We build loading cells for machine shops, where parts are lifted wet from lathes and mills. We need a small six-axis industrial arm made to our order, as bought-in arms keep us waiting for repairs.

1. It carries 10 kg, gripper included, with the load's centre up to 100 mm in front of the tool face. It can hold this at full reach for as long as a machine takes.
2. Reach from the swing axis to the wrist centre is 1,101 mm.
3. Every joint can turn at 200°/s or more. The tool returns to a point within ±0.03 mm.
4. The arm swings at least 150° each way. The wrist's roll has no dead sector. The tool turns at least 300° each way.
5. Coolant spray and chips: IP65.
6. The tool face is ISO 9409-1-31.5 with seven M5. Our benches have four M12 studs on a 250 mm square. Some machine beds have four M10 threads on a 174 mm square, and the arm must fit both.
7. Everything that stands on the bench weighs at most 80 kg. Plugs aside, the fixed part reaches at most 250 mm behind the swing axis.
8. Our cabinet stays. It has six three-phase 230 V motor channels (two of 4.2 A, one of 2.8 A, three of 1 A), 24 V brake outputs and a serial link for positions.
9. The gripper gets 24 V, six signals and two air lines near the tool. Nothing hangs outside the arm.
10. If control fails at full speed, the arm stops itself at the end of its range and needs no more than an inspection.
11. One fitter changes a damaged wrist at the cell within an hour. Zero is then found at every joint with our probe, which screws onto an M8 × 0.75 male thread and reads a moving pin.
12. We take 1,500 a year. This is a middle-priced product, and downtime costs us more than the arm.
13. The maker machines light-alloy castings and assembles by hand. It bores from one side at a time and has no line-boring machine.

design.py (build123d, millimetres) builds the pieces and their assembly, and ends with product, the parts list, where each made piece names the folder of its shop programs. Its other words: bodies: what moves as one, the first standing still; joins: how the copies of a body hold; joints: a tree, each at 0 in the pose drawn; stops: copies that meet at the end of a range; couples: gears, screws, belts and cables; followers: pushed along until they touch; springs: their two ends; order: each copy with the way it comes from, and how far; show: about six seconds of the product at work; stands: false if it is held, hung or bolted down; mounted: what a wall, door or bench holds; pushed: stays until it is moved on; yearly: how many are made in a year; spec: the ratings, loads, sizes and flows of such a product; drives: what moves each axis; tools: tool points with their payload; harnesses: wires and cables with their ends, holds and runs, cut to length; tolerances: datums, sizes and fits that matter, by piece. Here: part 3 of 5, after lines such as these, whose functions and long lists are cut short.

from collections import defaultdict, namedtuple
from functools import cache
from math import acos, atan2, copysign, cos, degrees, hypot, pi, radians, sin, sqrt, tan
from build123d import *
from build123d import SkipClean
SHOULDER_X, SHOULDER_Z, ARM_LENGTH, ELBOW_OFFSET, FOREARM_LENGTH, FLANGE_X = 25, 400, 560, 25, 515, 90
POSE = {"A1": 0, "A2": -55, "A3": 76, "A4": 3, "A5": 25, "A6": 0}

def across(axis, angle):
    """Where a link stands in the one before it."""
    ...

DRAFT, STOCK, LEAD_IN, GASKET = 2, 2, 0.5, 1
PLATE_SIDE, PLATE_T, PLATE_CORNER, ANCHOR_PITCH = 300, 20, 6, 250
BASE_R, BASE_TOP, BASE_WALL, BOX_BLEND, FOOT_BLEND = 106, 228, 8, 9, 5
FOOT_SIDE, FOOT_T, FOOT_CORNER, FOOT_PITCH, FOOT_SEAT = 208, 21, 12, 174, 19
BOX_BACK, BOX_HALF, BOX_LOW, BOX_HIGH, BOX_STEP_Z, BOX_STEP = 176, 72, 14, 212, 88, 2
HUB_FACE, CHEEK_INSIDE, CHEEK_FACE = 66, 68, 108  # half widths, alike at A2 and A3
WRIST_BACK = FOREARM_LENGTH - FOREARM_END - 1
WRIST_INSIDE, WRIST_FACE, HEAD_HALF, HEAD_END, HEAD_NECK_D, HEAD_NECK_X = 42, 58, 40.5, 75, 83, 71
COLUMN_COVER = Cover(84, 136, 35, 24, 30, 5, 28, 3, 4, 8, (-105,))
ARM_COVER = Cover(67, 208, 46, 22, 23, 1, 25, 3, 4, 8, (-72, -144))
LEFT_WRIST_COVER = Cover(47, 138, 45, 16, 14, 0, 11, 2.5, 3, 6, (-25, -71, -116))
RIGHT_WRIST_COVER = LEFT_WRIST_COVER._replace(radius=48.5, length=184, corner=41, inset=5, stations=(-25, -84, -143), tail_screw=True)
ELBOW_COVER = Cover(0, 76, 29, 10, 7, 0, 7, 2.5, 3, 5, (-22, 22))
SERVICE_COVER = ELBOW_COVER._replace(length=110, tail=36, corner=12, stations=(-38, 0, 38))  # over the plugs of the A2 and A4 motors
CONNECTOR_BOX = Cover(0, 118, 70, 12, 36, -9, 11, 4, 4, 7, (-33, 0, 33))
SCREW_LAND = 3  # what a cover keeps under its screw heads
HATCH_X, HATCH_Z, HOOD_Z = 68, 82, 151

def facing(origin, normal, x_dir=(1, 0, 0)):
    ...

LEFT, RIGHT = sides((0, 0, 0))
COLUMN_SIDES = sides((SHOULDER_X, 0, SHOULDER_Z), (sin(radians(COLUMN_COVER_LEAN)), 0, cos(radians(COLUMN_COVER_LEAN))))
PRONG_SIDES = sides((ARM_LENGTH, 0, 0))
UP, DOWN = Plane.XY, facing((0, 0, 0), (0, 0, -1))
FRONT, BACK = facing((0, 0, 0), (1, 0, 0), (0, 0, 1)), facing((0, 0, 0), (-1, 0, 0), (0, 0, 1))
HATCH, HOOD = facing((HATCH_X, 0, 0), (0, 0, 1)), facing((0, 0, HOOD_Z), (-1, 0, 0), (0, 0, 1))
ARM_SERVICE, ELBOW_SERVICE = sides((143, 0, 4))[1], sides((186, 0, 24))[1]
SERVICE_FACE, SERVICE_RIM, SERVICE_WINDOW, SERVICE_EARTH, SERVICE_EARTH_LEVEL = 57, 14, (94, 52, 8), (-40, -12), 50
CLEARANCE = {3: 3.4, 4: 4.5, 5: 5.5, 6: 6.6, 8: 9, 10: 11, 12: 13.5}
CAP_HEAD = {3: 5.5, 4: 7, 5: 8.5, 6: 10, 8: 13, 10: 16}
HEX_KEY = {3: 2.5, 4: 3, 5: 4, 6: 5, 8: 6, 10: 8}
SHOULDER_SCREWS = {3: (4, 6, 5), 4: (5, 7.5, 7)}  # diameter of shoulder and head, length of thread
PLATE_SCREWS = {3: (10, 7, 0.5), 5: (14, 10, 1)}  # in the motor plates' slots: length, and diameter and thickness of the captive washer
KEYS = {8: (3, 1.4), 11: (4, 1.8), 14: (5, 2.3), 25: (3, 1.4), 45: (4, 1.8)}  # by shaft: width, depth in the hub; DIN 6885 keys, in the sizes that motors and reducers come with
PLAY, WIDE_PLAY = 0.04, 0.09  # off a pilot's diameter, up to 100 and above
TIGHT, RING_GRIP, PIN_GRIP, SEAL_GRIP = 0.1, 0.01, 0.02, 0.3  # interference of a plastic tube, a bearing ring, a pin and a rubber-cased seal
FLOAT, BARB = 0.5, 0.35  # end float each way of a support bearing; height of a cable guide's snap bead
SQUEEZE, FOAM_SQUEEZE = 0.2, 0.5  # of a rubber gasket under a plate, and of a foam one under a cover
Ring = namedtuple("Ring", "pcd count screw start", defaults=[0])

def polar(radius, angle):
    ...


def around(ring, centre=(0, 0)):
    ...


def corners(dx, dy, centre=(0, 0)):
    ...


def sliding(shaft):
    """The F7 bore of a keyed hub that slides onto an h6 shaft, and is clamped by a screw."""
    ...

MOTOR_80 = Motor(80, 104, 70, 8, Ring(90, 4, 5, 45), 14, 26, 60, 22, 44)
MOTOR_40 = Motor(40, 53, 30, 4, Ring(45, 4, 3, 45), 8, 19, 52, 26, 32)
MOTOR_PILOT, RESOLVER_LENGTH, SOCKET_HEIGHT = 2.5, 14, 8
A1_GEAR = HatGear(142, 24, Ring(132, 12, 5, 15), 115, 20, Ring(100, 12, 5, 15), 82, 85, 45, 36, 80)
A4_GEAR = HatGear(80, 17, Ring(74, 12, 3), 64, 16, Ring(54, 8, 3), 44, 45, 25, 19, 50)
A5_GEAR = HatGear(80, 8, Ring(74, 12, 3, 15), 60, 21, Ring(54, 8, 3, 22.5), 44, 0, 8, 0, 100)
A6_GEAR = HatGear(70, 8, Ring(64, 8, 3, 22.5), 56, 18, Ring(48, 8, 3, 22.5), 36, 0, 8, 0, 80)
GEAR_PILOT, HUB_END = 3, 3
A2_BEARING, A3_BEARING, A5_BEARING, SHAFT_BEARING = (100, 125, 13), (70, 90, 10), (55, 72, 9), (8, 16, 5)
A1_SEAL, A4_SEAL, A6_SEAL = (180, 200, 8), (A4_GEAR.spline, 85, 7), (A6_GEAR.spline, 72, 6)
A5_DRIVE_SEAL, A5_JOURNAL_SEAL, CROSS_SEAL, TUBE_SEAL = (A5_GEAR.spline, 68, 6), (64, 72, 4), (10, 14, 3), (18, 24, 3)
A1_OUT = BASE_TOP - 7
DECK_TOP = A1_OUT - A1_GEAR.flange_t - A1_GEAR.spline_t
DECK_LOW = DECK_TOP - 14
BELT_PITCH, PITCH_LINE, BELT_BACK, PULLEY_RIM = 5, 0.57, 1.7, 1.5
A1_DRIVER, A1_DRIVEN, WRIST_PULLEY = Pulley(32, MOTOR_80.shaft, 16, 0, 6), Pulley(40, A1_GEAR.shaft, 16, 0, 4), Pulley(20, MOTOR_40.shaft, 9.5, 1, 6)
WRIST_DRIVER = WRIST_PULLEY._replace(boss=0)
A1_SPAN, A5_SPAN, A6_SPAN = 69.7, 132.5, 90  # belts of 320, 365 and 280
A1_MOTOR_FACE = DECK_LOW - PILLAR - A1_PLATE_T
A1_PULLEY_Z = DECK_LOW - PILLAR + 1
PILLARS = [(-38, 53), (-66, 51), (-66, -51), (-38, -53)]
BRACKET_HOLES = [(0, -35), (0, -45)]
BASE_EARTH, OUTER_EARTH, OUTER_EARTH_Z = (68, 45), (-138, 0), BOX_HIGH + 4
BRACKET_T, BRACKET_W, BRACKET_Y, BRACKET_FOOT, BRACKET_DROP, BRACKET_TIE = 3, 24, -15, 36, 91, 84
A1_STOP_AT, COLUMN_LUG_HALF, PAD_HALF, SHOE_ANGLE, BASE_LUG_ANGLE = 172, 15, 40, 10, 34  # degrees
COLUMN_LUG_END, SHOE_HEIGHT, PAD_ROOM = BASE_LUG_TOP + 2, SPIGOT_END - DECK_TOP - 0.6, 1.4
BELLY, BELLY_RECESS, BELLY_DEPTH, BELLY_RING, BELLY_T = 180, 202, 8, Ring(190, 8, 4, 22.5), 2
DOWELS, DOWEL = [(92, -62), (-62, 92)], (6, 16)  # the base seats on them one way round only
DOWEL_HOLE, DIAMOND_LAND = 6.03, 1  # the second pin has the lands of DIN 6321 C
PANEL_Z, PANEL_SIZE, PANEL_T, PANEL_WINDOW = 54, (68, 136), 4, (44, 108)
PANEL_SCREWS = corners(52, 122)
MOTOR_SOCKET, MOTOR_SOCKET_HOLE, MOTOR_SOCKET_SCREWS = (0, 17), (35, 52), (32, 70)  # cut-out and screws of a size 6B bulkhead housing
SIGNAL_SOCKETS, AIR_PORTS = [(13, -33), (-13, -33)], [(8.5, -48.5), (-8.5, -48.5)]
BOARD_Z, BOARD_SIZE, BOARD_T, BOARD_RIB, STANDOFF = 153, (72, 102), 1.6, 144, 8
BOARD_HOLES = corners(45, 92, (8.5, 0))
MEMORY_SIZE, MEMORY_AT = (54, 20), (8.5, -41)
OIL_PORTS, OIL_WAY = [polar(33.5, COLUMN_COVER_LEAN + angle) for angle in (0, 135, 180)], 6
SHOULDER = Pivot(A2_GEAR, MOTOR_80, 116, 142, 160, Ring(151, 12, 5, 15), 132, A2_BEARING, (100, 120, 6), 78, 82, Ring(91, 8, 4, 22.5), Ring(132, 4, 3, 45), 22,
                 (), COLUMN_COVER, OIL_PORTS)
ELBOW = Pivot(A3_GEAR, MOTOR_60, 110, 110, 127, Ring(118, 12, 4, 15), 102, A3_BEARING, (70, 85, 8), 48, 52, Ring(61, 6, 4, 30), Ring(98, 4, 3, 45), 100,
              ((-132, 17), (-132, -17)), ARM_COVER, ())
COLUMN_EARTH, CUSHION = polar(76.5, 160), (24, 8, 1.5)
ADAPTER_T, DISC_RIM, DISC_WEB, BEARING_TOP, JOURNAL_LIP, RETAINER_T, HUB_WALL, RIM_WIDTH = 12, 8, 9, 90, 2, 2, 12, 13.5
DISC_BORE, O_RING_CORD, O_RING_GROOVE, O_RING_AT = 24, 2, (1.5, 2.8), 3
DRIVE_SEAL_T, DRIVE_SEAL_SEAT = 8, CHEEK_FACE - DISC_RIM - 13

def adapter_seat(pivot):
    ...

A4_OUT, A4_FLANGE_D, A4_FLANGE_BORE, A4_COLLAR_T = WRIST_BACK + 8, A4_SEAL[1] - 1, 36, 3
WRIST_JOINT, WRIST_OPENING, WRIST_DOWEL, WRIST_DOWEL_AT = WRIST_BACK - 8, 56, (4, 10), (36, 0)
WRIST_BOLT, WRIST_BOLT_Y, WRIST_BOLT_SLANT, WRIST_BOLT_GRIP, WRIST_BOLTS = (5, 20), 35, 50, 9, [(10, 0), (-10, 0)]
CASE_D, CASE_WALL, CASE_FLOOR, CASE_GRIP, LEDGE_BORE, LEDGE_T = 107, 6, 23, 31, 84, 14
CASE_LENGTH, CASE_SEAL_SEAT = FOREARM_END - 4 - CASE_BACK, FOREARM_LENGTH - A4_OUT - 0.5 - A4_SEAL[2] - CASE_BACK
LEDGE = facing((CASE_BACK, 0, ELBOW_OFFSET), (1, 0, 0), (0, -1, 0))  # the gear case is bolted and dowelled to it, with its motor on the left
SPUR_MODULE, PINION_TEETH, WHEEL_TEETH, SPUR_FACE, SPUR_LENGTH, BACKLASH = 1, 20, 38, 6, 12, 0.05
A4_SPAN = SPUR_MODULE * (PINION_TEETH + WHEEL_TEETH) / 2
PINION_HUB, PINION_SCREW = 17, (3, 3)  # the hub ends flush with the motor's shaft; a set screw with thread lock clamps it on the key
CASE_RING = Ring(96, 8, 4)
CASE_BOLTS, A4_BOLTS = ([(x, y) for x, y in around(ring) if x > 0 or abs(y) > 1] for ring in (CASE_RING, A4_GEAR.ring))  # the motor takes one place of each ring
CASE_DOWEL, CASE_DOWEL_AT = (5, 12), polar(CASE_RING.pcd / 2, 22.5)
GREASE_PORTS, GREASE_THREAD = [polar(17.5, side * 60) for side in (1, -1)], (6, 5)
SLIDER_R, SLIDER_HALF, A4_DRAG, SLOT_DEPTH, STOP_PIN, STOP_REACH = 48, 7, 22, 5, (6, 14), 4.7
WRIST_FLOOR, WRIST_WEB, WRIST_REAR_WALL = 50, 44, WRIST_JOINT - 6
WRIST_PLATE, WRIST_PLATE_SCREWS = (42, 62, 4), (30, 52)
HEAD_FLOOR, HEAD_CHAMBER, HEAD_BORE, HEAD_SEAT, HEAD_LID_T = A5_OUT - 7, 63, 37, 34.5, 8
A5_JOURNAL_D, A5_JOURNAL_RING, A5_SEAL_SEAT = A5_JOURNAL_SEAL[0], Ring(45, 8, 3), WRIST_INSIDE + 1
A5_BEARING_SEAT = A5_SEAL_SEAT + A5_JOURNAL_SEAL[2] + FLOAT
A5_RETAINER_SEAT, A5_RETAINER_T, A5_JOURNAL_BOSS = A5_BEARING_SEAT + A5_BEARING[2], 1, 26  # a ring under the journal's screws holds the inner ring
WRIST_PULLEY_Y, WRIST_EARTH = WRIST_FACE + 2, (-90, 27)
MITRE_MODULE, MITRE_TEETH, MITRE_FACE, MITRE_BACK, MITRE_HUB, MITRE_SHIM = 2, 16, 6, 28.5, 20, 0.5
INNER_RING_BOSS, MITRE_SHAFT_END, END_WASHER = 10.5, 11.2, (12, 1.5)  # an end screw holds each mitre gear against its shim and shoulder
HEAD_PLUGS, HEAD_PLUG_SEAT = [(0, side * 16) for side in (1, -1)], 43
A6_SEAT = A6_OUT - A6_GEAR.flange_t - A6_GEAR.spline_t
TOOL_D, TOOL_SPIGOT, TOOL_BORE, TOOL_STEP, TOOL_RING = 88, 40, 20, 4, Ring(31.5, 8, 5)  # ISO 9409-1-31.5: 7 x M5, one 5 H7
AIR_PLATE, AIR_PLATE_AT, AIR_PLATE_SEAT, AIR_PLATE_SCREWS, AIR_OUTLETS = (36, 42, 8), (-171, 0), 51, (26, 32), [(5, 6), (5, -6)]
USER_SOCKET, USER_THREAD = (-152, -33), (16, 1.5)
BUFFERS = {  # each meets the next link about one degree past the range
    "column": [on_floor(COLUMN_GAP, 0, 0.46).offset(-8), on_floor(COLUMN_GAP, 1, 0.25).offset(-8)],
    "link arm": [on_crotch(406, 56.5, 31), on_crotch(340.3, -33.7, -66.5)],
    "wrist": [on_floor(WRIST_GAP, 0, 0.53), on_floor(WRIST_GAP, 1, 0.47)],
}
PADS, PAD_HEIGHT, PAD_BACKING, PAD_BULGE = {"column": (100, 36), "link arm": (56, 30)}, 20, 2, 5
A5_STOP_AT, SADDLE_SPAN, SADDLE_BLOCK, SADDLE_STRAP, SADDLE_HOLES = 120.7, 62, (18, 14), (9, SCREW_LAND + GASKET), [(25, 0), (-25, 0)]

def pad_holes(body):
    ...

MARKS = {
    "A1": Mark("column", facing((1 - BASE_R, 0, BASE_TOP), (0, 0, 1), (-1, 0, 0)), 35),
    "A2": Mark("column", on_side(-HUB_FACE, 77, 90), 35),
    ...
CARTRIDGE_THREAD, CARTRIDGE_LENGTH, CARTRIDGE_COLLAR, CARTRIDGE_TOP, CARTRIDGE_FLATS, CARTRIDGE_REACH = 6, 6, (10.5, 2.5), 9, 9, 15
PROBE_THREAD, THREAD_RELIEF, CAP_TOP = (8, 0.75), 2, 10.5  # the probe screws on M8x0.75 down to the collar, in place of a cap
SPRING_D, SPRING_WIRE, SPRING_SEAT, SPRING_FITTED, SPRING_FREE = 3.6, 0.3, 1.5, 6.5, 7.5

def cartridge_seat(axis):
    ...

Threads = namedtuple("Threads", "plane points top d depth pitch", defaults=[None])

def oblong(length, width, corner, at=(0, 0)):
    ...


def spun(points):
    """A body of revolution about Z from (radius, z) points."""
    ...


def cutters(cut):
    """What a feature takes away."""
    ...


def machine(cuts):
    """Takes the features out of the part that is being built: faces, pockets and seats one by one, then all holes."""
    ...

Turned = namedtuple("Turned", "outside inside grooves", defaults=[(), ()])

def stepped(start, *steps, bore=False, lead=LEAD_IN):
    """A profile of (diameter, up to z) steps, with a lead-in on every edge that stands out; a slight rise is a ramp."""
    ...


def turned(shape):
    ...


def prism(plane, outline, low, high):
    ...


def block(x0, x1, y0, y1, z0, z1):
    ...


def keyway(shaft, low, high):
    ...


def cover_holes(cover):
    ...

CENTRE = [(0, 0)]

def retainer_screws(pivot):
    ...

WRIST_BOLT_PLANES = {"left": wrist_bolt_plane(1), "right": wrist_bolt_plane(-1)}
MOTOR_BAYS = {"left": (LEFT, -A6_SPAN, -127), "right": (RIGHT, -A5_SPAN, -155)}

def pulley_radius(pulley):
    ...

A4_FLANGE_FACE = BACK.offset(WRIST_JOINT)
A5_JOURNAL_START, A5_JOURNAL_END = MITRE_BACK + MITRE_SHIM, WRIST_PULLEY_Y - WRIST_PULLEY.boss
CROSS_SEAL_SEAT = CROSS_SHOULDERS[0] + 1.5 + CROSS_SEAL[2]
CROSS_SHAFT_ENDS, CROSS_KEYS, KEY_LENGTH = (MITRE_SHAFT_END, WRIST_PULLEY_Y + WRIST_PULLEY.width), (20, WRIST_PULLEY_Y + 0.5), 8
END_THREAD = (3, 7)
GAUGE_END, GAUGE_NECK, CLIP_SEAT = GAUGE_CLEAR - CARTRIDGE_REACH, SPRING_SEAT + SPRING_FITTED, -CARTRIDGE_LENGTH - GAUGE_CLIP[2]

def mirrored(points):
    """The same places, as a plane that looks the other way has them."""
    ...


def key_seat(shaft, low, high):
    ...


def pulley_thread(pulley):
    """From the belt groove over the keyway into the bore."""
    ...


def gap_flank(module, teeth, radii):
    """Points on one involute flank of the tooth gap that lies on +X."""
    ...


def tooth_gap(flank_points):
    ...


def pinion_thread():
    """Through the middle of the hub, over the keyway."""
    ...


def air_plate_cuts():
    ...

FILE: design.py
def make_air_plate():
    with BuildPart() as plate:
        with BuildSketch():
            RectangleRounded(*AIR_PLATE[:2], 5)
        extrude(amount=AIR_PLATE[2])
        machine(air_plate_cuts())
    return plate.part


def panel_cuts():
    return {"motor socket threads": Threads(UP, corners(*MOTOR_SOCKET_SCREWS, MOTOR_SOCKET), PANEL_T, 4, PANEL_T + 2),
            "signal socket threads": Threads(UP, SIGNAL_SOCKETS, PANEL_T, 12, PANEL_T + 3, 1),
            "air port threads": Threads(UP, AIR_PORTS, PANEL_T, 10, PANEL_T + 3, 1)}


def panel_outline():
    with BuildSketch() as outline:
        RectangleRounded(*PANEL_SIZE, 6)
        with Locations(MOTOR_SOCKET):
            RectangleRounded(*MOTOR_SOCKET_HOLE, 3, mode=Mode.SUBTRACT)
        with Locations(*PANEL_SCREWS):
            Circle(CLEARANCE[4] / 2, mode=Mode.SUBTRACT)
    return outline.sketch.face()


def make_connector_plate():
    with BuildPart() as plate:
        extrude(panel_outline(), PANEL_T, (0, 0, 1))
        machine(panel_cuts())
    return plate.part


def retainer_radius(pivot):
    return pivot.cover.radius - RIM_WIDTH - 0.5


def tongue_waist(pivot):
    return 7.5 - retainer_radius(pivot) - pivot.tongue

def bearing_retainer(pivot):
    """Keeps the outer ring in its seat; the harness is tied to the waist of its tongue."""
    r = retainer_radius(pivot)
    with BuildPart() as ring:
        with BuildSketch():
            Circle(r)
            with Locations((-r - pivot.tongue / 2 + 2, 0)):
                RectangleRounded(pivot.tongue + 4, 16, 1.5)
            for x, y in pivot.ears:
                with Locations((x, y / 2)):
                    SlotCenterToCenter(abs(y), 10, rotation=90)
            with Locations(*[(tongue_waist(pivot), side * 8) for side in (1, -1)]):
                RectangleRounded(7, 8, 1, mode=Mode.SUBTRACT)
            Circle(pivot.bearing[1] / 2 - 3, mode=Mode.SUBTRACT)
            with Locations(*retainer_screws(pivot)):
                Circle(CLEARANCE[3] / 2, mode=Mode.SUBTRACT)
        extrude(amount=RETAINER_T)
    return ring.part


def make_a2_bearing_retainer():
    return bearing_retainer(SHOULDER)


def make_a3_bearing_retainer():
    return bearing_retainer(ELBOW)


def make_a5_bearing_retainer():
    with BuildPart() as ring:
        with BuildSketch():
            Circle(A5_BEARING[0] / 2 + 2.5)
            Circle(A5_JOURNAL_BOSS / 2 + 0.25, mode=Mode.SUBTRACT)
            with Locations(*around(A5_JOURNAL_RING)):
                Circle(CLEARANCE[3] / 2, mode=Mode.SUBTRACT)
        extrude(amount=A5_RETAINER_T)
    return ring.part


BRACKET_NOTCH = (6, 6)


def make_cable_bracket():
    """An angle: the foot lies on z = 0 toward +Y, the leg rises at y = 0, with a waist for the tie."""
    with BuildPart() as bracket:
        with BuildSketch(Plane.YZ) as side_view:
            Polygon((0, 0), (BRACKET_FOOT, 0), (BRACKET_FOOT, BRACKET_T), (BRACKET_T, BRACKET_T), (BRACKET_T, BRACKET_DROP), (0, BRACKET_DROP), align=None)
            fillet(side_view.vertices().sort_by_distance((BRACKET_T, BRACKET_T))[0], BRACKET_T)
            fillet(side_view.vertices().sort_by_distance((0, 0))[0], 2 * BRACKET_T)
        extrude(amount=BRACKET_W / 2, both=True)
        with Locations(*[(0, BRACKET_Y - y) for _, y in BRACKET_HOLES]):
            Hole(CLEARANCE[4] / 2)
        with Locations(*[(side * BRACKET_W / 2, 0, BRACKET_TIE) for side in (1, -1)]):
            Box(2 * BRACKET_NOTCH[0], 4 * BRACKET_T, BRACKET_NOTCH[1], mode=Mode.SUBTRACT)
    return bracket.part


# ================================================================ bought parts
def stack(start, *steps, bore=0):
    """Plain (diameter, up to z) steps about Z."""
    points, low = [(bore / 2, start)], start
    for d, end in steps:
        points += [(d / 2, low), (d / 2, end)]
        low = end
    return spun([*points, (bore / 2, low)])


def bores(points, d, low, high):
    return [Pos(x, y) * stack(low, (d, high)) for x, y in points]


def hexagon(across, low, high):
    with BuildPart() as body:
        with BuildSketch(Plane.XY.offset(low)):
            RegularPolygon(across / 2, 6, major_radius=False)
        extrude(amount=high - low)
    return body.part


def unit(solids, hollows=()):
    with BuildPart() as body:
        add(solids)
        if hollows:
            add(hollows, mode=Mode.SUBTRACT)
    return body.part


def make_key(shaft, low, high):
    """Round-ended, as it lies in a shaft along Z."""
    seat = key_seat(shaft, low, high)
    return prism(FRONT, seat.outline, seat.floor, seat.floor + KEYS[shaft][0])


def make_cap_screw(d, length, low=False):
    r, tip, head = CAP_HEAD[d] / 2, min(0.12 * d, 0.6), 0.6 * d if low else d
    return unit([spun([(0, -length), (d / 2 - tip, -length), (d / 2, tip - length), (d / 2, 0), (r, 0), (r, head - 0.1 * d), (r - 0.1 * d, head), (0, head)])],
                [hexagon(HEX_KEY[d] - (1 if low else 0), 0.45 * head, head)])


def make_shoulder_screw(d):
    """Its shoulder seats on the casting, so that the cover bears only the foam's push."""
    (shoulder, head, length), seat = SHOULDER_SCREWS[d], -SCREW_LAND - GASKET
    return unit([stack(seat - length, (d, seat), (shoulder, 0)), turned(Turned(stepped(0, (head, d), lead=0.2)))], [hexagon(HEX_KEY[d], 0.45 * d, d)])


def make_plate_screw(d):
    """Its washer bridges the slot."""
    length, washer, thickness = PLATE_SCREWS[d]
    return unit([Pos(0, 0, thickness) * make_cap_screw(d, length), stack(0, (washer, thickness))])


def make_circlip(groove, outside, thickness, mouth):
    return unit([stack(0, (outside, thickness), bore=groove)], [block(0, outside, -mouth / 2, mouth / 2, 0, thickness)])


def make_set_screw(d, length):
    return unit([spun([(0, -length), (0.38 * d, -length), (d / 2, 0.12 * d - length), (d / 2, 0), (0, 0)])], [hexagon(d / 2, -d / 2, 0)])


def make_pin(d, length):
    return turned(Turned(stepped(0, (d, length), lead=0.6)))


def make_diamond_pin():
    """Relieved along X, the line to the round pin, so that the pitch of the holes may stray."""
    d, length = DOWEL
    with BuildPart() as pin:
        add(make_pin(d, length))
        with BuildSketch(Plane.XY.offset(9)), PolarLocations(0, 2):
            Polygon((DIAMOND_LAND / 2, d / 2), (d / 3, 0), (DIAMOND_LAND / 2, -d / 2), (d, -d / 2), (d, d / 2), align=None)
        extrude(amount=length, mode=Mode.SUBTRACT)
    return pin.part


def make_sealing_cap():
    return unit([stack(0, (DISC_BORE + SEAL_GRIP, 7))], [stack(0, (DISC_BORE - 3, 5.5))])


def make_spacer(d, across, length, stud):
    """A hexagon spacer with a stud below and a thread above."""
    return unit([hexagon(across, 0, length), stack(-stud, (d, 0))], [stack(max(length - 2.4 * d, 1), (d, length))])


def make_cartridge_cap():
    (d, seat), thread_end = CARTRIDGE_COLLAR, CARTRIDGE_TOP + 0.6
    return unit([turned(Turned(stepped(seat, (d, CAP_TOP), lead=0.3)))], [stack(seat, (PROBE_THREAD[0], thread_end))])


def make_grease_plug():
    return unit([stack(-GREASE_THREAD[1], (GREASE_THREAD[0], 0), (9, 3))], [hexagon(3, 0.5, 3)])


def make_grease_nipple():
    return unit([stack(-GREASE_THREAD[1], (GREASE_THREAD[0], 0)), hexagon(7, 0, 3), spun([(0, 3), (2.4, 3), (2.4, 5.5), (3.25, 7), (2.2, 10), (0, 10)])],
                [stack(-GREASE_THREAD[1], (2, 8))])


def make_buffer_pad(body):
    with BuildPart() as pad:
        extrude(oblong(*PADS[body], 4), PAD_HEIGHT, taper=DRAFT)
        with Locations(*[(*spot, PAD_HEIGHT) for spot in pad_holes(body)]):
            CounterBoreHole(CLEARANCE[4] / 2, CAP_HEAD[4] / 2 + 0.5, PAD_HEIGHT - PAD_BACKING)
    return pad.part


def make_bearing_ring(bearing, outer):
    bore, outside, width = bearing
    split = bore + 0.32 * (outside - bore)
    return turned(Turned(stepped(0, (outside if outer else split, width), lead=0.3), stepped(0, (split + 0.1 if outer else bore, width), bore=True, lead=0.3)))


def make_a5_bearing_ring(outer):
    (bore, outside, width), room = A5_BEARING, PLAY if outer else 0
    ring, balls = make_bearing_ring(A5_BEARING, outer), stack(0.3 * width - room, (outside - 5 + 2 * room, 0.7 * width + room), bore=bore + 4)
    return unit([ring], [balls]) if outer else unit([ring, balls])


def make_lip_seal(bore, outside, width):
    a, b, t = bore / 2, (outside + SEAL_GRIP) / 2, min(1, (outside - bore) / 10, width / 5)
    return spun([(a + 0.6 * t, 0), (b, 0), (b, width), (b - 1.5 * t, width), (b - 1.5 * t, 1.5 * t), (a + 2 * t, 1.5 * t), (a + 2 * t, width - t), (a + 0.6 * t, width - t),
                 (a - 0.35 * t, width - 2.2 * t), (a + 0.6 * t, 1.5 * t)])


def make_o_ring(bore):
    with BuildPart() as ring:
        Torus(bore / 2 - O_RING_GROOVE[0] + O_RING_CORD / 2, O_RING_CORD / 2)
    return ring.part


def make_belt(driven, driver, span, width):
    """Its back only, round a wheel at the origin and the motor's wheel at -span."""
    def loop(grow):
        big, small = pulley_radius(driven) + grow, pulley_radius(driver) + grow
        angle = degrees(acos((small - big) / span))
        (x0, y0), (x1, y1) = polar(big, angle), polar(small, angle)
        with BuildSketch() as outline:
            with BuildLine():
                ThreePointArc((x0, -y0), (big, 0), (x0, y0))
                Line((x0, y0), (x1 - span, y1))
                ThreePointArc((x1 - span, y1), (-span - small, 0), (x1 - span, -y1))
                Line((x1 - span, -y1), (x0, -y0))
            make_face()
        return outline.sketch.face()

    return unit([prism(UP, loop(BELT_BACK), 0, width)], [prism(UP, loop(0), 0, width)])


def motor_sockets(motor):
    """Mouths of the power and the resolver socket: the large motors' look sideways, the small one's to the tail."""
    side = motor.frame / 2
    if motor is MOTOR_40:
        return [facing((0, way * (side + SOCKET_HEIGHT / 2), -30), (0, 0, -1)) for way in (1, -1)]
    return [facing((side + SOCKET_HEIGHT, way * 9, -motor.stator + 14), (1, 0, 0), (0, 0, 1)) for way in (1, -1)]


def make_stator(motor):
    with BuildPart() as stator:
        with BuildSketch():
            Rectangle(motor.frame, motor.frame)
            Circle(motor.corner / 2, mode=Mode.INTERSECT)
        extrude(amount=-motor.stator)
        with BuildSketch(Plane.XY.offset(-motor.flange)), PolarLocations(motor.ring.pcd / 2 + 5, 4, 45):
            SlotCenterToCenter(10, CAP_HEAD[motor.ring.screw] + 2)
        extrude(amount=-motor.stator, mode=Mode.SUBTRACT)
        add(stack(0, (motor.pilot - PLAY, MOTOR_PILOT)))
        add([mouth.location * block(-7.2, 7.2, -4.2, 4.2, -9, 0) for mouth in motor_sockets(motor)])
        add([*bores(around(motor.ring), CLEARANCE[motor.ring.screw], -motor.flange, 0),
             stack(-motor.stator, (motor.shaft + 1.1, 8 - motor.stator), (motor.frame / 2 + 1, -8), (motor.shaft + 1.1, MOTOR_PILOT))], mode=Mode.SUBTRACT)
    return stator.part


def make_brake(motor):
    return stack(-motor.stator - motor.brake, (motor.frame - 6, -motor.stator), bore=motor.shaft + 1.2)


def make_resolver(motor):
    seat = -motor.stator - motor.brake
    return unit([turned(Turned(stepped(seat - RESOLVER_LENGTH, (motor.resolver, seat), lead=1.5)))], [stack(seat - RESOLVER_LENGTH + 2, (motor.shaft + 2, seat))])


def make_rotor(motor):
    tail = 3 - motor.stator - motor.brake - RESOLVER_LENGTH
    return unit([stack(tail, (motor.shaft + 1, 8.1 - motor.stator), (motor.frame / 2, -8.1), (motor.shaft + 1, MOTOR_PILOT), (motor.shaft, motor.reach)),
                 make_key(motor.shaft, 8, motor.reach - 1)], [] if motor is MOTOR_40 else bores(CENTRE, 4, motor.reach - 11, motor.reach))


def make_cup_housing(gear):
    """Circular spline and crossed roller outer ring; the output face is z = 0."""
    back = -gear.length - gear.flange_t
    return unit([stack(back - MOTOR_PILOT, (gear.pilot - PLAY, back), (gear.flange - PLAY, -gear.length), (gear.body, -GEAR_PILOT), bore=gear.output + PLAY)],
                bores(around(gear.ring), CLEARANCE[gear.ring.screw], back, -gear.length))


def make_cup_output(pivot):
    gear = pivot.gear
    back = -gear.length - gear.flange_t
    return unit([stack(back, (gear.output - PLAY, 0))],
                [stack(back, (gear.output - 2, -20), (14, 0)), *bores(around(gear.output_ring), gear.output_ring.screw, -15, 0), *bores(pivot.oil_plugs, OIL_WAY, -20, 0)])


def make_cup_wave_generator(pivot):
    gaps = around(Ring(pivot.gear.output - 11, 12, 0)) if pivot.oil_plugs else []
    back, shaft = -pivot.gear.length - pivot.gear.flange_t, pivot.motor.shaft
    end = back - ADAPTER_T + pivot.motor.reach
    return unit([stack(back - 4, (shaft + 12, back + 1), (pivot.gear.output - 2.1, back + 11), (shaft + 12, end + HUB_END), bore=CLEARANCE[4])],
                [stack(back - 4, (shaft + PLAY / 2, end)), keyway(shaft, back - 4, end), *bores(gaps, OIL_WAY, back, back + 12)])


def hat_back(gear):
    return -gear.flange_t - gear.spline_t


def make_hat_flange(gear):
    """Flexspline with its flange and the crossed roller outer ring; its face is z = 0."""
    cup_end = hat_back(gear) + 4
    return unit([stack(-gear.flange_t, (gear.flange - PLAY, -2), bore=gear.spline + PLAY), stack(-2, (gear.flange - PLAY, 0), bore=gear.shaft + 0.1),
                 stack(cup_end, (gear.cup, -2), bore=gear.cup - 2)], bores(around(gear.ring), CLEARANCE[gear.ring.screw], -gear.flange_t, 0))


def make_hat_spline(gear):
    back = hat_back(gear)
    boss = [stack(back - GEAR_PILOT, (gear.boss - PLAY, back), bore=gear.shaft + 0.1)] if gear.boss else []
    return unit([stack(back, (gear.spline - PLAY, -2.1), bore=gear.shaft + 0.1 if boss else 0), *boss],
                [stack(back + 3, (gear.cup + 0.2, 0)), *bores(around(gear.spline_ring), gear.spline_ring.screw, back, back + 14)])


def make_hat_wave_generator(gear, low, high):
    """The shaft runs from low to high, and comes with a key in the end that stands out."""
    cam = hat_back(gear) + 4
    key = make_key(gear.shaft, high - KEY_LENGTH - 0.5, high - 0.5) if high > 0 else make_key(gear.shaft, low + 1, low + 15)
    return unit([stack(low, (gear.shaft, cam), (gear.cup - 2.1, cam + gear.cup / 6), (gear.shaft, high), bore=gear.bore), key])


MITRE_CONE = MITRE_MODULE * MITRE_TEETH / sqrt(2)
MITRE_TOE = 1 - MITRE_FACE / MITRE_CONE


def back_cone(height, share=1):
    """(radius, z) of a point so high above the pitch cone, at a share of the way from the apex to the heel."""
    return round(share * (MITRE_CONE + height) / sqrt(2), 2), round(share * (MITRE_CONE - height) / sqrt(2), 2)


def mitre_profile():
    tip, root, toe = back_cone(MITRE_MODULE), back_cone(-1.5 * MITRE_MODULE), back_cone(MITRE_MODULE, MITRE_TOE)
    hub = [(MITRE_HUB / 2, root[1]), (MITRE_HUB / 2, MITRE_BACK - 1), (INNER_RING_BOSS / 2, MITRE_BACK - 1), (INNER_RING_BOSS / 2, MITRE_BACK)]
    return Turned([toe, tip, root, *hub], stepped(toe[1], (sliding(SHAFT_BEARING[0]), MITRE_BACK), bore=True, lead=0.3))


def mitre_flank(count=6):
    """One flank at the heel as (height above the pitch cone, half width of the gap)."""
    heights = [MITRE_MODULE * (-1.25 + 2.35 * k / (count - 1)) for k in range(count)]
    return [(x - MITRE_CONE, y + BACKLASH) for x, y in gap_flank(MITRE_MODULE, MITRE_TEETH * sqrt(2), [MITRE_CONE + h for h in heights])]


def make_mitre_gear():
    """Straight bevel teeth that run to the apex at the origin."""
    ends = [facing((share * MITRE_CONE / sqrt(2), 0, share * MITRE_CONE / sqrt(2)), (1, 0, 1), (1, 0, -1)) * tooth_gap([(share * h, share * w) for h, w in mitre_flank()])
            for share in (0.55, 1.05)]
    with BuildPart() as gap:
        loft(ends, ruled=True)
    with BuildPart() as gear:
        add(turned(mitre_profile()))
        with PolarLocations(0, MITRE_TEETH):
            add(gap.part, mode=Mode.SUBTRACT)
        add(keyway(SHAFT_BEARING[0], 0, MITRE_BACK), mode=Mode.SUBTRACT)
    return gear.part


def make_a6_input():
    """The wave generator's shaft is stepped down for the mitre gear, and tapped at its end."""
    shoulder, end = A6_SEAT - MITRE_BACK - MITRE_SHIM, A6_SEAT - MITRE_SHAFT_END
    cam = hat_back(A6_GEAR) + 4
    return unit([stack(cam - 0.5, (A6_GEAR.shaft, cam), (A6_GEAR.cup - 2.1, cam + A6_GEAR.cup / 6), (A6_GEAR.shaft, 0.5), (12, shoulder), (A6_GEAR.shaft, end))],
                [stack(end - END_THREAD[1], (END_THREAD[0], end)), *cutters(key_seat(A6_GEAR.shaft, A6_SEAT - CROSS_KEYS[0] - KEY_LENGTH, A6_SEAT - CROSS_KEYS[0]))])


def make_motor_socket():
    (length, width), (dx, dy) = MOTOR_SOCKET_HOLE, MOTOR_SOCKET_SCREWS
    return unit([prism(UP, oblong(dx + 11, dy + 10, 4), 0, 4), prism(UP, oblong(length - 1, width - 1, 3), -8, 29)],
                [*bores(corners(dx, dy), CLEARANCE[4], 0, 4), prism(UP, oblong(length - 5, width - 5, 2), 16, 29)])


def make_signal_socket(neck=12, collar=17):
    return unit([stack(-8, (neck, 0), (collar, 3), (14, 9))])


def make_air_bulkhead():
    return unit([stack(-10, (10, 0)), hexagon(13, 0, 4), stack(4, (10, 12))], [stack(-10, (2.5, 12))])


def make_air_fitting():
    return unit([stack(-4, (5, 0)), hexagon(8, 0, 5), stack(5, (8, 13))], [stack(-4, (2.5, 13))])


def bare_board(size, holes):
    with BuildPart() as board:
        with BuildSketch():
            Rectangle(*size)
            with Locations(*holes):
                Circle(1.6, mode=Mode.SUBTRACT)
        extrude(amount=BOARD_T)
    return board.part


MEMORY_HOLES = [(x - MEMORY_AT[0], y - MEMORY_AT[1]) for x, y in BOARD_HOLES[2:]]


def make_resolver_board():
    return bare_board(BOARD_SIZE, BOARD_HOLES)


def make_memory_board():
    return bare_board(MEMORY_SIZE, MEMORY_HOLES)


# ================================================================ where everything stands, and the order in which it goes there
BASE = Pos(0, 0, PLATE_T) * Rot(0, 0, 180)
COLUMN = BASE * across("A1", POSE["A1"])
ARM = COLUMN * across("A2", POSE["A2"])
FORE = ARM * across("A3", POSE["A3"])
WRIST = FORE * across("A4", POSE["A4"])
HEAD = WRIST * across("A5", POSE["A5"])
TOOL = HEAD * across("A6", POSE["A6"])
FRAMES = {"column": COLUMN, "link arm": ARM, "wrist": WRIST, "head": HEAD}
FLIP = Rot(180, 0, 0)

PLACES, BODIES, JOINS = defaultdict(list), defaultdict(list), []


def on(frame, plane=UP, level=0, at=(0, 0)):
    return frame * plane.location * Pos(*at, level)


def point(frame, *xyz):
    return [round(v, 3) for v in (frame * Pos(*xyz or (0, 0, 0))).position]


def way(frame, *xyz):
    return [round(v, 6) for v in (frame * Pos(*xyz or (0, 0, 1))).position - frame.position]


def fit(piece, body, *places):
    """Books copies of a piece on a body, and gives their names."""
    names = [f"{piece}-{len(PLACES[piece]) + k + 1}" for k in range(len(places))]
    PLACES[piece] += places
    BODIES[body] += names
    return names


def put(names, side=None, travel=60):
    """A step of the order: the copies come from the +Z side of a place."""
    return {"put": names, "from": way(side), "travel": travel} if side else {"put": names}


def built_aside(name, steps, side=None, travel=60, **how):
    return [{"group": name, "steps": steps}, put(["@" + name], side, travel) | how]


def pressed(names, seat):
    JOINS.extend([name, seat, "press"] for name in names)
    return names


def screws(body, face, points, d, length):
    return put(fit(f"Screw M{d}x{length}", body, *[face * Pos(*spot) for spot in points]), face, length + 8)


def ring_of_screws(body, face, ring, length):
    return screws(body, face, around(ring), ring.screw, length)


def plate_screws(body, face, points, d):
    return put(fit(f"Motor plate screw M{d}", body, *[face * Pos(*spot) for spot in points]), face, PLATE_SCREWS[d][0] + 8)


def shrunk_on(piece, body, place, shaft, side):
    return put(pressed(fit(piece, body, place), shaft), side, 30)


def set_screw(body, hub, shaft_d, hole, length):
    """It goes down on the shaft's key."""
    key_top = key_seat(shaft_d, 0, KEY_LENGTH).floor + KEYS[shaft_d][0]
    screw = on(hub, FRONT, key_top + length, *hole.points)
    return put(fit(f"Set screw M{hole.d}x{length}", body, screw), screw, 20)


def pulley_on(piece, pulley, body, place, shaft, side):
    """Its set screw follows once the hub is cold."""
    return [shrunk_on(piece, body, place, shaft, side), set_screw(body, place, pulley.bore, pulley_thread(pulley), pulley.screw_length)]


def motor(size, body, rotor, face):
    return [*(fit(f"Motor {size.frame} {part}", body, face)[0] for part in ("stator", "brake", "resolver")), *fit(f"Motor {size.frame} rotor", rotor, face)]


def motor_screws(size, body, face, length):
    return ring_of_screws(body, on(face, DOWN, size.flange), size.ring, length)


def reducer(axis, face, spline, flexspline, shaft):
    return fit(f"{axis} circular spline", spline, face) + fit(f"{axis} flexspline", flexspline, face) + fit(f"{axis} wave generator", shaft, face)


def bearing(name, place, inner, outer):
    return fit(f"{name} inner ring", inner, place) + fit(f"{name} outer ring", outer, place)


def cover_on(piece, gasket, cover, body, face):
    heads = [face * Pos(*spot, GASKET + SCREW_LAND) for spot in cover_holes(cover)]
    return [put(fit(gasket, body, face * Pos(0, 0, -FOAM_SQUEEZE / 2)), face), put(fit(piece, body, face * Pos(0, 0, GASKET)), face),
            put(fit(f"Shoulder screw M{cover.screw}", body, *heads), face, 20)]


def buffer_pads(body):
    steps = []
    for seat in (on(FRAMES[body], plane) for plane in BUFFERS[body]):
        steps += [put(fit(f"Buffer pad {PADS[body][0]}", body, seat), seat, 20), screws(body, seat * Pos(0, 0, PAD_BACKING), pad_holes(body), 4, 10)]
    return steps


def earth_screw(body, face, terminal=0.8):
    """The ring terminal lies under the toothed washer, on bare metal."""
    return [put(fit("Toothed lock washer", body, face * Pos(0, 0, terminal)), face), put(fit("Earth screw", body, face * Pos(0, 0, terminal + 0.5)), face)]


def axis_1():
    below = on(BASE, DOWN)
    base = fit("Base", "base", BASE)
    out = on(COLUMN, UP, A1_OUT)
    # The loose reducer takes its pulley on the bench, where the far end of its hollow shaft stands on a tubular anvil.
    gearing = [
        put(reducer("A1", out, "base", "column", "A1 input")),
        *pulley_on("A1 reducer pulley", A1_DRIVEN, "A1 input", on(BASE, UP, A1_PULLEY_Z + A1_DRIVEN.width) * FLIP, "A1 wave generator-1", below),
    ]
    column = [
        put(fit("Column", "column", COLUMN)),
        put(pressed(fit("A1 seal sleeve", "column", COLUMN), "Column-1"), below),
        put(pressed(fit("A1 cable tube", "column", out), "Column-1"), below),
        *built_aside("A1 reducer", gearing, below, 120),
        ring_of_screws("column", on(out, DOWN, A1_GEAR.flange_t), A1_GEAR.ring, 35),
        *buffer_pads("column"),
    ]
    channel = on(BASE, UP, DECK_TOP) * Rot(0, 0, 180)
    pad = fit("A1 stop pad", "A1 drag stop", channel * Pos(0, 0, PAD_ROOM / 2))
    shoes = fit("A1 stop shoe", "A1 drag stop", *[channel * Rot(0, 0, side * (PAD_HALF + SHOE_ANGLE / 2)) for side in (1, -1)])
    JOINS.extend([shoe, *pad, "glue"] for shoe in shoes)
    face, under = on(BASE, UP, A1_MOTOR_FACE, (-A1_SPAN, 0)) * Rot(0, 0, 180), on(BASE, DOWN, -A1_MOTOR_FACE)
    drive = [
        put(fit("A1 motor plate", "base", on(BASE, UP, A1_MOTOR_FACE))),
        put(motor(MOTOR_80, "base", "A1 rotor", face), below),
        motor_screws(MOTOR_80, "base", face, 14),
        *pulley_on("A1 motor pulley", A1_DRIVER, "A1 rotor", face * Pos(0, 0, A1_PULLEY_Z - A1_MOTOR_FACE), "Motor 80 rotor-1", BASE),
        put(fit("Cable bracket", "base", under * Pos(0, -BRACKET_Y)), below),
        screws("base", under * Pos(0, 0, BRACKET_T), mirrored(BRACKET_HOLES), 4, 8),
    ]
    return [
        put(base),
        *built_aside("A1 drag stop", [put(pad), put(shoes, BASE)], BASE, 80),
        put(pressed(fit("A1 lip seal", "base", on(BASE, DOWN, -BASE_TOP)), "Base-1"), BASE),
        *built_aside("column", column, BASE, 120),
        ring_of_screws("base", on(BASE, DOWN, -DECK_LOW), A1_GEAR.spline_ring, 25),
        put(fit("Pillar", "base", *[on(BASE, DOWN, -DECK_LOW, spot) for spot in mirrored(PILLARS)]), below),
        # The base lies upside down: the belt goes over the reducer's pulley, and the motor's pulley enters its slack loop with the open side first.
        {"put": fit("A1 belt", "base", on(BASE, UP, A1_PULLEY_Z + PULLEY_RIM + 0.5)), "path": [way(BASE, 0, 0, -25), way(BASE, 31, 0, 0), way(BASE, 0, 0, -160)]},
        *built_aside("A1 drive", drive, path=[way(BASE, 6, 0, 0), way(BASE, 0, 0, -23), way(BASE, 31, 0, 0), way(BASE, 0, 0, -160)]),
        plate_screws("base", under, mirrored(PILLARS), 5),
    ]


def o_ring(axis, body, face):
    return fit(f"{axis} O-ring", body, face * Pos(0, 0, O_RING_AT + O_RING_GROOVE[1] / 2))


def pivot_joint(axis, pivot, fork, link):
    """A2 or A3. fork: its body, casting, frame and side planes; link: the inner link's body, casting and frame."""
    (outer, fork_piece, fork_frame, planes), (inner, link_piece, frame) = fork, link
    left, right = (on(fork_frame, plane) for plane in planes)
    gear, seat, cheek = pivot.gear, adapter_seat(pivot), fork_piece + "-1"
    face = on(frame, RIGHT, seat)
    drive = [
        put(fit(f"{axis} motor adapter", inner, face)),
        put(o_ring(axis, inner, face), left),
        put(motor(pivot.motor, inner, f"{axis} rotor", face), left),
        motor_screws(pivot.motor, inner, face, 16),
        put(reducer(axis, on(frame, RIGHT, pivot.out), inner, outer, f"{axis} rotor"), right),
        screws(f"{axis} rotor", face * Pos(0, 0, pivot.motor.reach + HUB_END), CENTRE, 4, 12) | {"travel": 60},
    ]
    PLACES[f"{axis} flexspline"] = [right * Pos(0, 0, pivot.out)]
    rings = bearing(f"{axis} bearing", left * Pos(0, 0, BEARING_TOP - FLOAT - pivot.bearing[2]), inner, outer)
    journal = fit(f"{axis} journal", inner, on(frame, LEFT))
    guide = fit(f"{axis} cable guide", inner, on(frame, LEFT))
    cushion = fit("Cable cushion", outer, left * Pos(tongue_waist(pivot) + 3.5, 0, BEARING_TOP + RETAINER_T))
    hat = right * Pos(0, 0, pivot.out + DISC_WEB)
    output_screw = {8: "Screw M8x20", 10: "Low-head screw M10x20"}[gear.output_ring.screw]
    pressed(rings[:1], journal[0])
    JOINS.extend([[*guide, *journal, "snap"], [*cushion, f"{axis} bearing retainer-1", "glue"]])
    return [
        {"put": fit(link_piece, inner, frame), "from": way(frame, 1, 0, 0), "travel": 220},
        put(pressed(fit(f"{axis} journal seal", outer, left * Pos(0, 0, CHEEK_INSIDE + 2)), cheek), left),
        *built_aside(f"{axis} support", [put(journal), put(rings, right)], left),
        put(fit(f"{axis} bearing retainer", outer, left * Pos(0, 0, BEARING_TOP)), left),
        screws(outer, left * Pos(0, 0, BEARING_TOP + RETAINER_T), retainer_screws(pivot), 3, 8),
        put(cushion, left),
        *built_aside(f"{axis} drive", drive, right, 190),
        ring_of_screws(inner, on(frame, RIGHT, pivot.out - gear.length), gear.ring, 35),
        put(pressed(fit(f"{axis} drive seal", outer, right * Pos(0, 0, DRIVE_SEAL_SEAT)), cheek), right),
        put(fit(f"{axis} output disc", outer, right), right),
        put(fit(output_screw, outer, *[hat * Pos(*spot) for spot in around(gear.output_ring)]), right),
        put(pressed(fit("Sealing cap", outer, hat * Pos(0, 0, -7)), f"{axis} output disc-1"), right),
        ring_of_screws(outer, right * Pos(0, 0, CHEEK_FACE), pivot.disc_ring, 20),
        *(put(fit("Oil plug", outer, hat * Pos(*spot)), right) for spot in pivot.oil_plugs),
        ring_of_screws(inner, on(frame, LEFT, BEARING_TOP + JOURNAL_LIP), pivot.journal_ring, 35),
        put(guide, left),
    ]


def wrist_drive(axis, side, body, shaft):
    """A motor on its plate, its pulley and the belt. The belt goes on when both pulleys are cold: slack behind the motor pulley's rim, then over the other's open side."""
    plane, x, _ = MOTOR_BAYS[side]
    outside = on(WRIST, plane)
    rotor = outside * Pos(x, 0, WRIST_FLOOR)
    face = rotor * Rot(0, 0, 180 * (side == "left"))  # the power socket lies on top
    parts = motor(MOTOR_40, "wrist", f"{axis} rotor", face)
    PLACES["Motor 40 rotor"][-1] = rotor
    drive = [
        put(fit("Wrist motor plate", "wrist", face)),
        put(parts, face * FLIP),
        motor_screws(MOTOR_40, "wrist", face, 8),
        *pulley_on("Wrist motor pulley", WRIST_DRIVER, f"{axis} rotor", rotor * Pos(0, 0, WRIST_PULLEY_Y + WRIST_DRIVER.width - WRIST_FLOOR) * FLIP, parts[-1], outside),
    ]
    return [
        *built_aside(f"{axis} drive", drive, outside, 120),
        plate_screws("wrist", face * Pos(0, 0, WRIST_PLATE[2]), corners(*WRIST_PLATE_SCREWS), 3),
        *pulley_on("Wrist pulley", WRIST_PULLEY, body, outside * Pos(0, 0, WRIST_PULLEY_Y), shaft, outside),
        put(fit(f"{axis} belt", "wrist", outside * Pos(0, 0, WRIST_PULLEY_Y + PULLEY_RIM + 0.25)), outside),
    ]

def axis_4():
    """The drive is built and sealed on the bench, and bolted into the forearm; its output then takes the flange with the cable tube."""
    case, back, front = on(FORE, LEDGE), on(WRIST, BACK), on(WRIST, FRONT)
    face, mesh = case * Pos(-A4_SPAN, 0), Rot(0, 0, 180 / WHEEL_TEETH)
    roll = reducer("A4", on(case, DOWN, -CASE_FLOOR), "wrist", "elbow", "A4 input")
    PLACES["A4 circular spline"] = [back * Pos(0, 0, A4_OUT - hat_back(A4_GEAR))]
    PLACES["A4 wave generator"] = [on(case * mesh, DOWN, -CASE_FLOOR)]
    wheel = shrunk_on("A4 gear wheel", "A4 input", case * mesh * Pos(0, 0, CASE_WALL + 1), roll[-1], back)
    hub = face * Pos(0, 0, CASE_WALL + 1)
    servo = [
        put(motor(MOTOR_40, "elbow", "A4 rotor", face)),
        put(fit("A4 pinion", "A4 rotor", hub), case, 30),
        set_screw("A4 rotor", hub, MOTOR_40.shaft, pinion_thread(), PINION_SCREW[1]),
    ]
    drive = [
        put(fit("A4 gear case", "elbow", case)),
        put(o_ring("A4", "elbow", case), back),
        put(pressed(fit("Gear case dowel", "elbow", case * Pos(*CASE_DOWEL_AT, -CASE_DOWEL[1] / 2)), "A4 gear case-1"), back),
        put(pressed(fit("A4 tube seal", "elbow", case * Pos(0, 0, CASE_WALL - TUBE_SEAL[2])), "A4 gear case-1"), case),
        *(put(fit(piece, "elbow", on(case, DOWN, 0, spot)), back) for piece, spot in zip(("Grease nipple", "Grease plug"), GREASE_PORTS)),
        *built_aside("A4 reducer", [put(roll), wheel], case, 80),
        screws("elbow", case * Pos(0, 0, CASE_FLOOR + A4_GEAR.flange_t), A4_BOLTS, 3, 25) | {"travel": 50},
        put(pressed(fit("A4 lip seal", "elbow", on(case, DOWN, -CASE_SEAL_SEAT - A4_SEAL[2])), "A4 gear case-1"), case),
        *built_aside("A4 motor", servo, back),
        motor_screws(MOTOR_40, "elbow", face, 8),
    ]
    joint = on(WRIST, A4_FLANGE_FACE)
    flange = [
        put(fit("A4 output flange", "wrist", joint)),
        put(pressed(fit("A4 cable tube", "wrist", front * Pos(0, 0, GEAR_PILOT - A4_OUT)), "A4 output flange-1"), back),
        put(pressed(fit("Wrist dowel", "wrist", joint * Pos(*WRIST_DOWEL_AT, -WRIST_DOWEL[1] / 2)), "A4 output flange-1"), front),
        put(o_ring("Wrist", "wrist", joint), front),
    ]
    return [
        *built_aside("A4 drive", drive, case, 180),
        screws("elbow", case * Pos(0, 0, CASE_GRIP), CASE_BOLTS, CASE_RING.screw, 40) | {"travel": 80},
        *built_aside("A4 output", flange, case, 90),
        ring_of_screws("wrist", front * Pos(0, 0, -WRIST_BACK), A4_GEAR.spline_ring, 16),
        put(fit("A4 stop slider", "A4 drag stop", case * Pos(0, 0, CASE_LENGTH - SLOT_DEPTH) * Rot(0, 0, -A4_DRAG)), case),
    ]


def mitre_gear(body, apex):
    washer = on(apex, DOWN, -mitre_profile().outside[0][1])
    return [put(fit("Mitre gear", body, apex), washer, 30), put(fit("End washer", body, washer), washer, 10), screws(body, washer * Pos(0, 0, END_WASHER[1]), CENTRE, END_THREAD[0], 8)]


def swing_head():
    """Journal, support bearing and cross shaft go in and come out as one; the bearing's inner ring is held both ways, and its outer ring floats."""
    left, right, front, head_left = on(WRIST, LEFT), on(WRIST, RIGHT), on(HEAD, FRONT), on(HEAD, LEFT)
    mesh = Rot(0, 0, 180 / MITRE_TEETH + POSE["A5"])
    small = [bearing("Shaft bearing", left * Pos(0, 0, level), "cross shaft", "head") for level in (A5_JOURNAL_START, A5_JOURNAL_END - SHAFT_BEARING[2])]
    support = bearing("A5 bearing", left * Pos(0, 0, A5_BEARING_SEAT), "head", "wrist")
    pressed([small[0][1], support[0]], "A5 journal-1")
    cross = [
        put(fit("A5 journal", "head", head_left)),
        put(support, left),
        put(pressed(fit("Cross shaft seal", "head", on(left, DOWN, -CROSS_SEAL_SEAT)), "A5 journal-1"), right),
        put(small[0], right),
        put(fit("Cross shaft", "cross shaft", left), left),
        put(small[1], left),
        put(fit("Mitre shim", "cross shaft", left * Pos(0, 0, MITRE_BACK)), right),
        put(fit("Key", "cross shaft", *[left * Pos(0, 0, level) for level in CROSS_KEYS]), on(left, FRONT)),
        *mitre_gear("cross shaft", left),
    ]
    last = [put(reducer("A6", on(front, DOWN, -A6_SEAT), "flange", "head", "A6 input")), put(fit("Mitre shim", "A6 input", front * Pos(0, 0, MITRE_BACK)), front * FLIP),
            put(fit("Key", "A6 input", front * mesh * Pos(0, 0, CROSS_KEYS[0])), on(front * mesh, FRONT)), *mitre_gear("A6 input", front * mesh)]
    PLACES["A6 wave generator"] = [on(front * mesh, DOWN, -A6_SEAT)]
    bend = reducer("A5", right * Pos(0, 0, WRIST_FLOOR + A5_GEAR.flange_t), "head", "wrist", "A5 input")
    PLACES["A5 circular spline"] = [on(HEAD, RIGHT, WRIST_FLOOR + A5_GEAR.flange_t)]
    housing = [put(fit("Swing head", "head", HEAD)), put(fit("Oil plug", "head", *[on(HEAD, BACK, HEAD_PLUG_SEAT, spot) for spot in HEAD_PLUGS]), on(HEAD, BACK))]
    return [
        *built_aside("swing head", housing, front, 120),
        # The lips of both seals face the fork's gap.
        *(put(pressed(fit(piece, "wrist", on(side, DOWN, -A5_SEAL_SEAT - size[2])), "Wrist body-1"), side)
          for piece, size, side in (("A5 drive seal", A5_DRIVE_SEAL, right), ("A5 journal seal", A5_JOURNAL_SEAL, left))),
        put(bend, right),
        ring_of_screws("wrist", right * Pos(0, 0, WRIST_FLOOR + A5_GEAR.flange_t), A5_GEAR.ring, 14),
        ring_of_screws("head", head_left * Pos(0, 0, -HEAD_FLOOR), A5_GEAR.spline_ring, 14) | {"travel": 110},
        *built_aside("cross shaft", cross, left),
        put(fit("A5 bearing retainer", "head", head_left * Pos(0, 0, A5_RETAINER_SEAT)), left),
        ring_of_screws("head", head_left * Pos(0, 0, A5_RETAINER_SEAT + A5_RETAINER_T), A5_JOURNAL_RING, 30),
        *built_aside("A6 reducer", last, front, 80),
        ring_of_screws("head", front * Pos(0, 0, A6_SEAT + A6_GEAR.flange_t), A6_GEAR.ring, 14) | {"travel": 40},
        put(pressed(fit("A6 lip seal", "head", on(front, DOWN, -HEAD_END)), "Swing head-1"), front),
        put(fit("Tool flange", "flange", on(TOOL, FRONT)), front),
        ring_of_screws("flange", on(TOOL, FRONT, FLANGE_X - TOOL_STEP - 3.5), A6_GEAR.spline_ring, 10),
    ]


def wrist():
    """It is built, wired and run on the bench, and goes on and comes off whole."""
    left, right, back, front = (on(WRIST, plane) for plane in (LEFT, RIGHT, BACK, FRONT))
    air, saddles = on(WRIST, LEFT, AIR_PLATE_SEAT + GASKET, AIR_PLATE_AT), [on(WRIST, plane) for plane in BUFFERS["wrist"]]
    ports = [put(fit("Air plate", "wrist", air)), put(fit("Air fitting", "wrist", *[air * Pos(*spot) * FLIP for spot in AIR_OUTLETS]), right)]
    steps = [
        put(fit("Wrist body", "wrist", WRIST)),
        put(pressed(fit("Stop pin", "wrist", back * Pos(0, -SLIDER_R, WRIST_BACK + STOP_REACH - STOP_PIN[1])), "Wrist body-1"), back),
        *(put(fit("A5 buffer", "wrist", seat), seat, 10) for seat in saddles),
        *(put(fit("Shoulder screw M3", "wrist", *[seat * Pos(*spot, SADDLE_STRAP[1]) for spot in SADDLE_HOLES]), seat, 20) for seat in saddles),
        put(fit("Wrist socket", "wrist", on(WRIST, LEFT, WRIST_FACE, USER_SOCKET)), left),
        *earth_screw("wrist", EARTH_POINTS["wrist"]),
        *swing_head(),
        *wrist_drive("A5", "right", "A5 input", "A5 wave generator-1"),
        *wrist_drive("A6", "left", "cross shaft", "Cross shaft-1"),
    ]
    return [
        *built_aside("wrist", steps, front, 90),
        *(screws("wrist", on(WRIST, plane, WRIST_BOLT_GRIP), WRIST_BOLTS, *WRIST_BOLT) | {"travel": 60} for plane in WRIST_BOLT_PLANES.values()),
        put(fit("Air gasket", "wrist", air * Pos(0, 0, -GASKET - SQUEEZE / 2)), left),
        *built_aside("air plate", ports, left),
        screws("wrist", air * Pos(0, 0, AIR_PLATE[2] - 3.5), corners(*AIR_PLATE_SCREWS), 3, 10),
    ]


BOARD = on(BASE, BACK, BOARD_RIB + STANDOFF, (BOARD_Z, 0))
MEMORY = BOARD * Pos(*MEMORY_AT, BOARD_T + STANDOFF)
PANEL = on(BASE, BACK, BOX_BACK + GASKET + PANEL_T, (PANEL_Z, 0))
EARTH_POINTS = {  # the face under each ring terminal, whose X is the way that the wire leaves
    "base": on(BASE, BACK, BOARD_RIB, BASE_EARTH) * Rot(0, 0, -90),
    "column": on(COLUMN, COLUMN_SIDES[0], BEARING_TOP, COLUMN_EARTH) * Rot(0, 0, 180),
    "link arm": on(ARM, ARM_SERVICE, SERVICE_EARTH_LEVEL, SERVICE_EARTH),
    "elbow": on(FORE, ELBOW_SERVICE, SERVICE_EARTH_LEVEL, SERVICE_EARTH),
    "wrist": on(WRIST, RIGHT, WRIST_FLOOR, WRIST_EARTH) * Rot(0, 0, -125),
}
CARTRIDGES = {axis: on(FRAMES[mark.carrier], cartridge_seat(axis)) for axis, mark in MARKS.items()}


def electrics():
    """The harness is laid once the boards are in. Its ring terminals are screwed down next, and the connector plate, wired in the hand, goes on last."""
    inlet = PANEL * Pos(*MOTOR_SOCKET)
    panel = [
        put(fit("Connector plate", "base", PANEL * Pos(0, 0, -PANEL_T))),
        put(fit("Motor socket", "base", inlet), PANEL),
        screws("base", inlet * Pos(0, 0, 4), corners(*MOTOR_SOCKET_SCREWS), 4, 8),
        *(put(fit(piece, "base", PANEL * Pos(*spot)), PANEL) for piece, spot in zip(("Data socket", "Signal socket"), SIGNAL_SOCKETS)),
        put(fit("Air bulkhead", "base", *[PANEL * Pos(*spot) for spot in AIR_PORTS]), PANEL),
    ]
    return [
        put(fit("Standoff", "base", *[BOARD * Pos(*spot, -STANDOFF) for spot in BOARD_HOLES]), PANEL),
        put(fit("Resolver board", "base", BOARD), PANEL),
        screws("base", BOARD * Pos(0, 0, BOARD_T), BOARD_HOLES[:2], 3, 6),
        put(fit("Standoff", "base", *[BOARD * Pos(*spot, BOARD_T) for spot in BOARD_HOLES[2:]]), PANEL),
        put(fit("Memory board", "base", MEMORY), PANEL),
        screws("base", MEMORY * Pos(0, 0, BOARD_T), MEMORY_HOLES, 3, 6),
        put(fit("Panel gasket", "base", PANEL * Pos(0, 0, -PANEL_T - GASKET - SQUEEZE / 2)), PANEL),
        *(step for body, face in EARTH_POINTS.items() if body != "wrist" for step in earth_screw(body, face)),
        *built_aside("connector plate", panel, PANEL),
        screws("base", PANEL, PANEL_SCREWS, 4, 12),
    ]


def cartridge(axis):
    seat, body, pin = CARTRIDGES[axis], MARKS[axis].carrier, f"{axis} gauge"
    steps = [
        put(fit("Zero cartridge", body, seat)),
        put(fit("Gauge spring", body, seat * Pos(0, 0, SPRING_SEAT)), seat, 10),
        put(fit("Gauge pin", pin, seat), seat, 25),
        put(fit("Gauge clip", pin, seat * Pos(0, 0, CLIP_SEAT)), on(seat, BACK), 10),
    ]
    return [*built_aside(f"{axis} cartridge", steps, seat, 20), put(fit("Cartridge cap", body, seat), seat, 10)]


def covers():
    belly = on(BASE, DOWN, -BELLY_DEPTH)
    return [
        *cover_on("Connector box", "Box gasket", CONNECTOR_BOX, "base", on(BASE, HOOD, BOX_BACK)),
        *[step for plane in COLUMN_SIDES for step in cover_on("Column cover", "Column gasket", COLUMN_COVER, "column", on(COLUMN, plane, CHEEK_FACE))],
        *[step for plane in PRONG_SIDES for step in cover_on("Arm cover", "Arm gasket", ARM_COVER, "link arm", on(ARM, plane, CHEEK_FACE))],
        *cover_on("Elbow cover", "Elbow gasket", ELBOW_COVER, "elbow", on(FORE, HATCH, HATCH_Z)),
        *cover_on("Service cover", "Service gasket", SERVICE_COVER, "link arm", on(ARM, ARM_SERVICE, SERVICE_FACE)),
        *cover_on("Service cover", "Service gasket", SERVICE_COVER, "elbow", on(FORE, ELBOW_SERVICE, SERVICE_FACE)),
        *cover_on("Left wrist cover", "Left wrist gasket", LEFT_WRIST_COVER, "wrist", on(WRIST, LEFT, WRIST_FACE)),
        *cover_on("Right wrist cover", "Right wrist gasket", RIGHT_WRIST_COVER, "wrist", on(WRIST, RIGHT, WRIST_FACE)),
        put(fit("Bottom gasket", "base", belly * Pos(0, 0, -SQUEEZE / 2)), belly),
        put(fit("Bottom plate", "base", belly * Pos(0, 0, GASKET)), belly),
        ring_of_screws("base", belly * Pos(0, 0, GASKET + BELLY_T), BELLY_RING, 10),
    ]


def mounting():
    anchors, feet = [BASE * Pos(*spot) for spot in corners(ANCHOR_PITCH, ANCHOR_PITCH)], corners(FOOT_PITCH, FOOT_PITCH)
    (x0, y0), (x1, y1) = DOWELS
    pins = [fit(piece, "base", BASE * Pos(*spot, -9) * Rot(0, 0, degrees(atan2(y1 - y0, x1 - x0))))[0] for piece, spot in zip(("Locating pin", "Diamond pin"), DOWELS)]
    plate = [put(fit("Bench plate", "base", BASE)), put(pressed(pins, "Bench plate-1"), BASE)]
    return [
        *built_aside("bench plate", plate, on(BASE, DOWN)),
        *({"put": fit(piece, "base", on(BASE, UP, level, spot)), "path": [way(BASE, 0, 0, 45), way(BASE, 0, spot[1], 0)]}
          for spot in feet for piece, level in (("Washer M10", FOOT_SEAT), ("Screw M10x35", FOOT_SEAT + 2))),
        put(fit("Anchor stud", "base", *[place * Pos(0, 0, 25) for place in anchors]), BASE),
        put(fit("Washer M12", "base", *anchors), BASE),
        put(fit("Nut M12", "base", *[place * Pos(0, 0, 2.5) for place in anchors]), BASE),
    ]


# Screws, plugs and studs go in with a locking thread sealant, and the flanges of reducers, adapters, motors, discs and journals
# on a liquid gasket; neither is drawn
ORDER = [
    *axis_1(),
    *pivot_joint("A2", SHOULDER, ("column", "Column", COLUMN, COLUMN_SIDES), ("link arm", "Link arm", ARM)),
    *buffer_pads("link arm"),
    *pivot_joint("A3", ELBOW, ("link arm", "Link arm", ARM, PRONG_SIDES), ("elbow", "Elbow housing", FORE)),
    *axis_4(),
    *electrics(),
    *wrist(),
    *earth_screw("base", on(BASE, UP, OUTER_EARTH_Z, OUTER_EARTH), 0),  # for the user's bonding lead
    *(step for axis in MARKS for step in cartridge(axis)),
    *covers(), *mounting(),
]
